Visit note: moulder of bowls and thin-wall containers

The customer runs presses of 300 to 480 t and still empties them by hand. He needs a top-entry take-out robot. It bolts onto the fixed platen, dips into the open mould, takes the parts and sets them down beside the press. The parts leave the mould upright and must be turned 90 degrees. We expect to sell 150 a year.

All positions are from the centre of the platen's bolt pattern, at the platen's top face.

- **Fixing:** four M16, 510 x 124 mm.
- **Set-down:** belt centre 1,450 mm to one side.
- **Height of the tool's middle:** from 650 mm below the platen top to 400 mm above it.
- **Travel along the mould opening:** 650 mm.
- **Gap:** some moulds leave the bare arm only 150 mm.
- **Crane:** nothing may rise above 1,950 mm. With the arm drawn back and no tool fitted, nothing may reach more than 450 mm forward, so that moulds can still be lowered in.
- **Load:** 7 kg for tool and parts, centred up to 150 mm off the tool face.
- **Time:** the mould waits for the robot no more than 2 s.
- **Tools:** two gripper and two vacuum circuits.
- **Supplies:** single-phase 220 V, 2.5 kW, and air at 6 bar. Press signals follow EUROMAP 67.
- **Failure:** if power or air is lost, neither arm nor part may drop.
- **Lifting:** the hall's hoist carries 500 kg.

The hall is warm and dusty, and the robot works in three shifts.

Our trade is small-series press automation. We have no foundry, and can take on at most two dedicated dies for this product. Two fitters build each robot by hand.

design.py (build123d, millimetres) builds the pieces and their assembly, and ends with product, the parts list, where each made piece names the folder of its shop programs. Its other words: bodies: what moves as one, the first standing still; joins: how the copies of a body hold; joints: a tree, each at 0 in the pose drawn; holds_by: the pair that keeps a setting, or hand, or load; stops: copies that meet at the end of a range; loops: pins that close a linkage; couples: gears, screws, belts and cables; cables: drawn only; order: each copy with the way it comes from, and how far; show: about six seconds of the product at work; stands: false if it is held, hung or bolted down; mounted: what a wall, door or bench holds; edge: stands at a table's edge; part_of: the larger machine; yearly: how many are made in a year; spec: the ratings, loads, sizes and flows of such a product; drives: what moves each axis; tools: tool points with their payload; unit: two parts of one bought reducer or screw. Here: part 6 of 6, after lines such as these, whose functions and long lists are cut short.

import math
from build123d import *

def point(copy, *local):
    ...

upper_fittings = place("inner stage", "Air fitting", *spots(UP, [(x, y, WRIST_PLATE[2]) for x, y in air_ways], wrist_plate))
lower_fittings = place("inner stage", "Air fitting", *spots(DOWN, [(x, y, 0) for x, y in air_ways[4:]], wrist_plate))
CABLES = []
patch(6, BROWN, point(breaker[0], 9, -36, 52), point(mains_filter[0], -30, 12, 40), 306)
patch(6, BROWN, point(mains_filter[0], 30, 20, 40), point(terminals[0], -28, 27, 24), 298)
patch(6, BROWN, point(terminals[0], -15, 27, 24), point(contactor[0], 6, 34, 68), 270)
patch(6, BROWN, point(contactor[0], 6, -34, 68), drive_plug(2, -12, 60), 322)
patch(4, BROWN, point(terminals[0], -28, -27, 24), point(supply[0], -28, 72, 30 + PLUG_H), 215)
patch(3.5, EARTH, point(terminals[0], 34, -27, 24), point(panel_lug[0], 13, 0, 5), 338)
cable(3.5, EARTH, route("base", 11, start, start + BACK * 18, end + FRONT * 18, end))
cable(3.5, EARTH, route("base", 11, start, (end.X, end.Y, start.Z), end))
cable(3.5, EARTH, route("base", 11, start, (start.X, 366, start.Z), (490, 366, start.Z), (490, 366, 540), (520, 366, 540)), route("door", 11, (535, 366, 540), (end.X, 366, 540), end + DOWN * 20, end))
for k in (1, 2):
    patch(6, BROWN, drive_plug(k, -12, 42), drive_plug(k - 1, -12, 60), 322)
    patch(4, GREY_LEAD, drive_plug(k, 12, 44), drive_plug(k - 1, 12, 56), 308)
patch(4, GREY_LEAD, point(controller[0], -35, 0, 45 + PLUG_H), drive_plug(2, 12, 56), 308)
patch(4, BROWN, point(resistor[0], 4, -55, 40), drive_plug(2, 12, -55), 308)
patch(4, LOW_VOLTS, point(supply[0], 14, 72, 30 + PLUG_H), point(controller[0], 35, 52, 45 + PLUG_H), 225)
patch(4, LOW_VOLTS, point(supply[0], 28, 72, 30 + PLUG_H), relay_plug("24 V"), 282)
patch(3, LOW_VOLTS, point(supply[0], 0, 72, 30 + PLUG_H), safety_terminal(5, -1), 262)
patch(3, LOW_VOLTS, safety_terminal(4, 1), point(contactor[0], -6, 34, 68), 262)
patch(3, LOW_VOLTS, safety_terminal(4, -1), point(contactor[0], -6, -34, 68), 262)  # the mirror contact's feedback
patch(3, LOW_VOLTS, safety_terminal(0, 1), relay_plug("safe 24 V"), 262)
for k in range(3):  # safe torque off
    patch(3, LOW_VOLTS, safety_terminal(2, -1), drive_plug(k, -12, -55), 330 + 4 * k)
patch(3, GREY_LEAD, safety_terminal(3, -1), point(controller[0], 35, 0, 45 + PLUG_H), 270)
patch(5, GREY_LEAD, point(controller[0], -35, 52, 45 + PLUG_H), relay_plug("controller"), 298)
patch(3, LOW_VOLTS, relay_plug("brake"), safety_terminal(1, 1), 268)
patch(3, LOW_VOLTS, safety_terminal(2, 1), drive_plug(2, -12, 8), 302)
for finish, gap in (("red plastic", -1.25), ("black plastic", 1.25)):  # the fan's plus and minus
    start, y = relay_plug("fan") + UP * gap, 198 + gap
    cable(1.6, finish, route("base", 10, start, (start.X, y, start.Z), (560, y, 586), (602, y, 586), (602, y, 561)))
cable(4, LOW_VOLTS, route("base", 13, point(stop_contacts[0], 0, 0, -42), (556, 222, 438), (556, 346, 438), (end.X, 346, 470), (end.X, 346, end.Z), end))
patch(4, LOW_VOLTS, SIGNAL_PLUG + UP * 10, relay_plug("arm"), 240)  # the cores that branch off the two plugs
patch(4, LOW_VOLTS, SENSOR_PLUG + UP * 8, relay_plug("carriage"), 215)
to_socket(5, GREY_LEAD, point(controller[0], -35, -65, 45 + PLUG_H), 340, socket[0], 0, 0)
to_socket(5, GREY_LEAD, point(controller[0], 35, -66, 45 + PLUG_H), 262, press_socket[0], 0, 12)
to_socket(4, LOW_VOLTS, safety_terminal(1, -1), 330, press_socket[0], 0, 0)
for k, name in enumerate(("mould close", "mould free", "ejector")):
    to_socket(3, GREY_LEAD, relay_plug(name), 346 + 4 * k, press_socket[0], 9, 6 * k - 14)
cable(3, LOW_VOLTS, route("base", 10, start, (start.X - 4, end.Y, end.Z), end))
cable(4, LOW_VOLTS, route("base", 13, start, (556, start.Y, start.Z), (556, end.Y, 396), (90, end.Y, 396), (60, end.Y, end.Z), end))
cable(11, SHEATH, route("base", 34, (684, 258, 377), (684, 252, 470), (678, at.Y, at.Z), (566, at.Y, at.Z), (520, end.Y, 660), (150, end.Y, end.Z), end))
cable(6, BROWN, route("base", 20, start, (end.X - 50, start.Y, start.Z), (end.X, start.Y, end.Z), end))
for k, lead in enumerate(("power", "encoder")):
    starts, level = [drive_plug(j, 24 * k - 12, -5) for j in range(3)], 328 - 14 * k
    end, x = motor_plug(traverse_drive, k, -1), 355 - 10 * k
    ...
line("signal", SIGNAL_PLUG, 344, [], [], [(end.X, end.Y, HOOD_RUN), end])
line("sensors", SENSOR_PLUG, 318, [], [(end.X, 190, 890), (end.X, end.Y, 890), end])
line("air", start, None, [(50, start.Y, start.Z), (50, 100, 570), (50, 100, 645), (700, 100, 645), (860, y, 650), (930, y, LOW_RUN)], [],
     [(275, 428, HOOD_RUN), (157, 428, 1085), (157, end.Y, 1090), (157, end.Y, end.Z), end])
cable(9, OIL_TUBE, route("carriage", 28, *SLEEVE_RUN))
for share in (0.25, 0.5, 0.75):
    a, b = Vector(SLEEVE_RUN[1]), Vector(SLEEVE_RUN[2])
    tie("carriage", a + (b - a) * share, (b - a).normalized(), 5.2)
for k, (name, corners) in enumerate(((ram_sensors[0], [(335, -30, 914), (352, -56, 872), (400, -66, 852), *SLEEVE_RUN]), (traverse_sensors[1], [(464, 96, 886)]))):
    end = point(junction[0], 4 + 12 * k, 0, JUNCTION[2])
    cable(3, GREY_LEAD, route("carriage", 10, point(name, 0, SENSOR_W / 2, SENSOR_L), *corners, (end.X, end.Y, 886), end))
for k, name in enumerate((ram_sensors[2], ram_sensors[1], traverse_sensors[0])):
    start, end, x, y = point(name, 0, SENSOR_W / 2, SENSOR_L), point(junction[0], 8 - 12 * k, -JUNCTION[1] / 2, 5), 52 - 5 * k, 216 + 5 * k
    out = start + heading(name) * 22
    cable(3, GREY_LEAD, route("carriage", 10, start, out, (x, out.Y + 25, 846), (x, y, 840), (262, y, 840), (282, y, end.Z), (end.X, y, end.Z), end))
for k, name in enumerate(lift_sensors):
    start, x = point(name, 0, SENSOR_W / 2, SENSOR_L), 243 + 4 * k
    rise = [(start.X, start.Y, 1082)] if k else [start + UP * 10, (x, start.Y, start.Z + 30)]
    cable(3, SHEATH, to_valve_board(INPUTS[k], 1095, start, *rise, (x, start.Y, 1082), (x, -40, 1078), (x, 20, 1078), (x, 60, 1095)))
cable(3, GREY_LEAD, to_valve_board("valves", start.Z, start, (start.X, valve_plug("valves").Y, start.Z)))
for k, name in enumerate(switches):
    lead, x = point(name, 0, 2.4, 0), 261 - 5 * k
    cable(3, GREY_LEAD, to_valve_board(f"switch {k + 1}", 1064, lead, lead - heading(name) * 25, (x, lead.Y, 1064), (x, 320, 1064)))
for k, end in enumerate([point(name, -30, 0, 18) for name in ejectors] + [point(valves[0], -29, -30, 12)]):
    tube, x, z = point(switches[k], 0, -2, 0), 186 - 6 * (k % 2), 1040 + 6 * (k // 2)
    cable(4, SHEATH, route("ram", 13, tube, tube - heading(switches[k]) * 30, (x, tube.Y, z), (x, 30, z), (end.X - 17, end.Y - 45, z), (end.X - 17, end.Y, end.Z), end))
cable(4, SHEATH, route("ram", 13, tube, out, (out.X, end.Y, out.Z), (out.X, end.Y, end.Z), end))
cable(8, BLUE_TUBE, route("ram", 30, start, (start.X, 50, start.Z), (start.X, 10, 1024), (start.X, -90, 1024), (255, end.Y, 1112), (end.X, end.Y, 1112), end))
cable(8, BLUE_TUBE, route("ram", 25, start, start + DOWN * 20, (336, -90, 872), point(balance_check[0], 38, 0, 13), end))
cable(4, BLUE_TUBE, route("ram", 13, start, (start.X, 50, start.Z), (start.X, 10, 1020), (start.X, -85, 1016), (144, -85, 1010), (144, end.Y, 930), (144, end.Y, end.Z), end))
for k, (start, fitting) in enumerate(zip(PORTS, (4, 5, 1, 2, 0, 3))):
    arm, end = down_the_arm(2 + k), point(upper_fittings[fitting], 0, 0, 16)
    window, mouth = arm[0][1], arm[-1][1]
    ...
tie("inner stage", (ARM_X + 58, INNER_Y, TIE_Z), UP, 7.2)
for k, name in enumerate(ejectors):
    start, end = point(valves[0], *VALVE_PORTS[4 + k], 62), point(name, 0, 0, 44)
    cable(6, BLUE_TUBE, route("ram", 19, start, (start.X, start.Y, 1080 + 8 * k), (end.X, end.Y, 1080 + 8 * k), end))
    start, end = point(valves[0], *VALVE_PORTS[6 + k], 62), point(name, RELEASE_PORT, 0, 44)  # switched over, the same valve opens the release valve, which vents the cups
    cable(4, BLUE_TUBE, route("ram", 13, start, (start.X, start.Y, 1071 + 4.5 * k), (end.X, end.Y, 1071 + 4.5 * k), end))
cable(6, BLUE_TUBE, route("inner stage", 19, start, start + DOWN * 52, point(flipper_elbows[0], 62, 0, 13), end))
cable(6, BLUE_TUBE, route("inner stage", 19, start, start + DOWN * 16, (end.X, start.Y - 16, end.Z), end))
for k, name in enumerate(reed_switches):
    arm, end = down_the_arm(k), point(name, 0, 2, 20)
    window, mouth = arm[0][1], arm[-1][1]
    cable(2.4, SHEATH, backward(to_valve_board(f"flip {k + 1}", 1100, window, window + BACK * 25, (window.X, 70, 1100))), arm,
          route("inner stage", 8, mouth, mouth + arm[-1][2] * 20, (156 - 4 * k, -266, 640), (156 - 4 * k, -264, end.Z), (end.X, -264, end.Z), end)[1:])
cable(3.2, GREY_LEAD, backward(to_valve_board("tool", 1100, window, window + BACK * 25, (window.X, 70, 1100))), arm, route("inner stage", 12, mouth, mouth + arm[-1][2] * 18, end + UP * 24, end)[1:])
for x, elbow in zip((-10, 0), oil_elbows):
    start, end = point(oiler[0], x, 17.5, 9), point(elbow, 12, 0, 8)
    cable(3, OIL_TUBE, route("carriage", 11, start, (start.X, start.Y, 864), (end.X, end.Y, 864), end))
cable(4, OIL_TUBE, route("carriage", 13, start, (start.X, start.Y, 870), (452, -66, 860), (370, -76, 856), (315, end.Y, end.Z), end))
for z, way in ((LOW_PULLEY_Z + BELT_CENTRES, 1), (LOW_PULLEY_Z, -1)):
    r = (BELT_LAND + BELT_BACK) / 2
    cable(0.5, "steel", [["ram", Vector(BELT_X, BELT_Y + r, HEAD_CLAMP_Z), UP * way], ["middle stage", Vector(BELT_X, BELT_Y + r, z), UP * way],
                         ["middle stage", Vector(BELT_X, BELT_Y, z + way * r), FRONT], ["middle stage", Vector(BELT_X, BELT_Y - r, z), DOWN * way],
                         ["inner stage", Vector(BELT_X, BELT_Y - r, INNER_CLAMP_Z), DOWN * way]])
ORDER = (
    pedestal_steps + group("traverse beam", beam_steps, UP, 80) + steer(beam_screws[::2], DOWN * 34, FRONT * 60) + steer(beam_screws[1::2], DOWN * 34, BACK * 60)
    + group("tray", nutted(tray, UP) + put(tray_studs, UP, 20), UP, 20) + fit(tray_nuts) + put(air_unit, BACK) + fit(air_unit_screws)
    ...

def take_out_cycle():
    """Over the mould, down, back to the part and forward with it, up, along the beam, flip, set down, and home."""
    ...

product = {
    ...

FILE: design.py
    # 220 V AC, 12 A: mains lead 3 x 2.5 mm2, padlockable main switch, C20 breaker, filter, terminal block.
    # Earth: a wire each from the terminal block to panel, cabinet and door, and from the cabinet to the beam; the motors by a core of their cables.
    # 220 V AC switched, 11 A: from the terminal block through the 25 A contactor to the three servo drives.
    # 24 V DC, 6.5 A from the power supply, 2.5 A used: controller, safety relay, contactor coil, relay board and, from there, junction box and valve board.
    # Safe 24 V, 0.5 A: through an instant contact of the safety relay to the relay board, for all valve coils and the two permit relays.
    # Traverse and crosswise motor, 4.5 A, 13.5 A peak, and vertical motor, 6.2 A, 18.6 A peak: servo drives 1, 2 and 3 (23 A peak), by screened chain cables 4 x 1 mm2.
    # Their encoders: the same drives' 5 V encoder ports, by 6 mm screened cables. The braking resistor hangs on drive 3.
    # Vertical brake, 24 V 0.5 A: relay K1 of the relay board, a delayed contact of the safety relay, drive 3's motor plug, two more cores of that motor's cable.
    # Five valves, ten coils, 24 V 0.04 A each: the valve board's drivers, by a lead to the manifold; commanded through the 25-core signal cable.
    # Without current each valve stays as it is, so wrist, grippers and vacuum hold; without air, pilot check valves hold wrist, grippers and balancer.
    # Two sensors on the head, two reed switches, four pressure switches, the tool socket's two part-present switches: the valve board's ten inputs.
    # Low supply or balance pressure stops the cycle. Five sensors on the carriage: junction box, 8-core cable, controller. All are PNP: a broken or earthed core reads as off.
    # Stop button: two contacts, in series with the pendant's stop and the press's gate and stop, to the safety relay; two more, likewise with the pendant's, stop the press.
    # The safety relay at once cuts the safe 24 V and has the drives brake (0.15 s); after 0.5 s it opens both safe-torque-off channels of each drive, the brake's current
    # and the contactor, whose mirror contact it reads back. If the mains fails, the drives' dynamic brakes stop the motors.
    # Press socket: "mould area free" is closed only by the arm-up sensor (K4) or the zone sensor (K5), without the controller. "Mould close" needs one of these and K3,
    # the controller's permit; K2 permits the ejector. K3 to K5 are force-guided, and the controller reads each one's opening contact back every cycle.
    # Fan, 24 V 0.13 A: the relay board's fan socket. Pendant socket: to the controller.
    "cables": CABLES,
    "order": ORDER,
    "show": take_out_cycle(),
    "spec": {
        "grams": 390000,
        "volts": 220,
        "watts": 2500,
        "flows": [{"of": "air", "bar": 6, "in": point(a, 0, 0, 20), "out": point(b, 0, 0, 20), "bore": 3} for a, b in zip(upper_fittings[4:], lower_fittings)],
    },
}
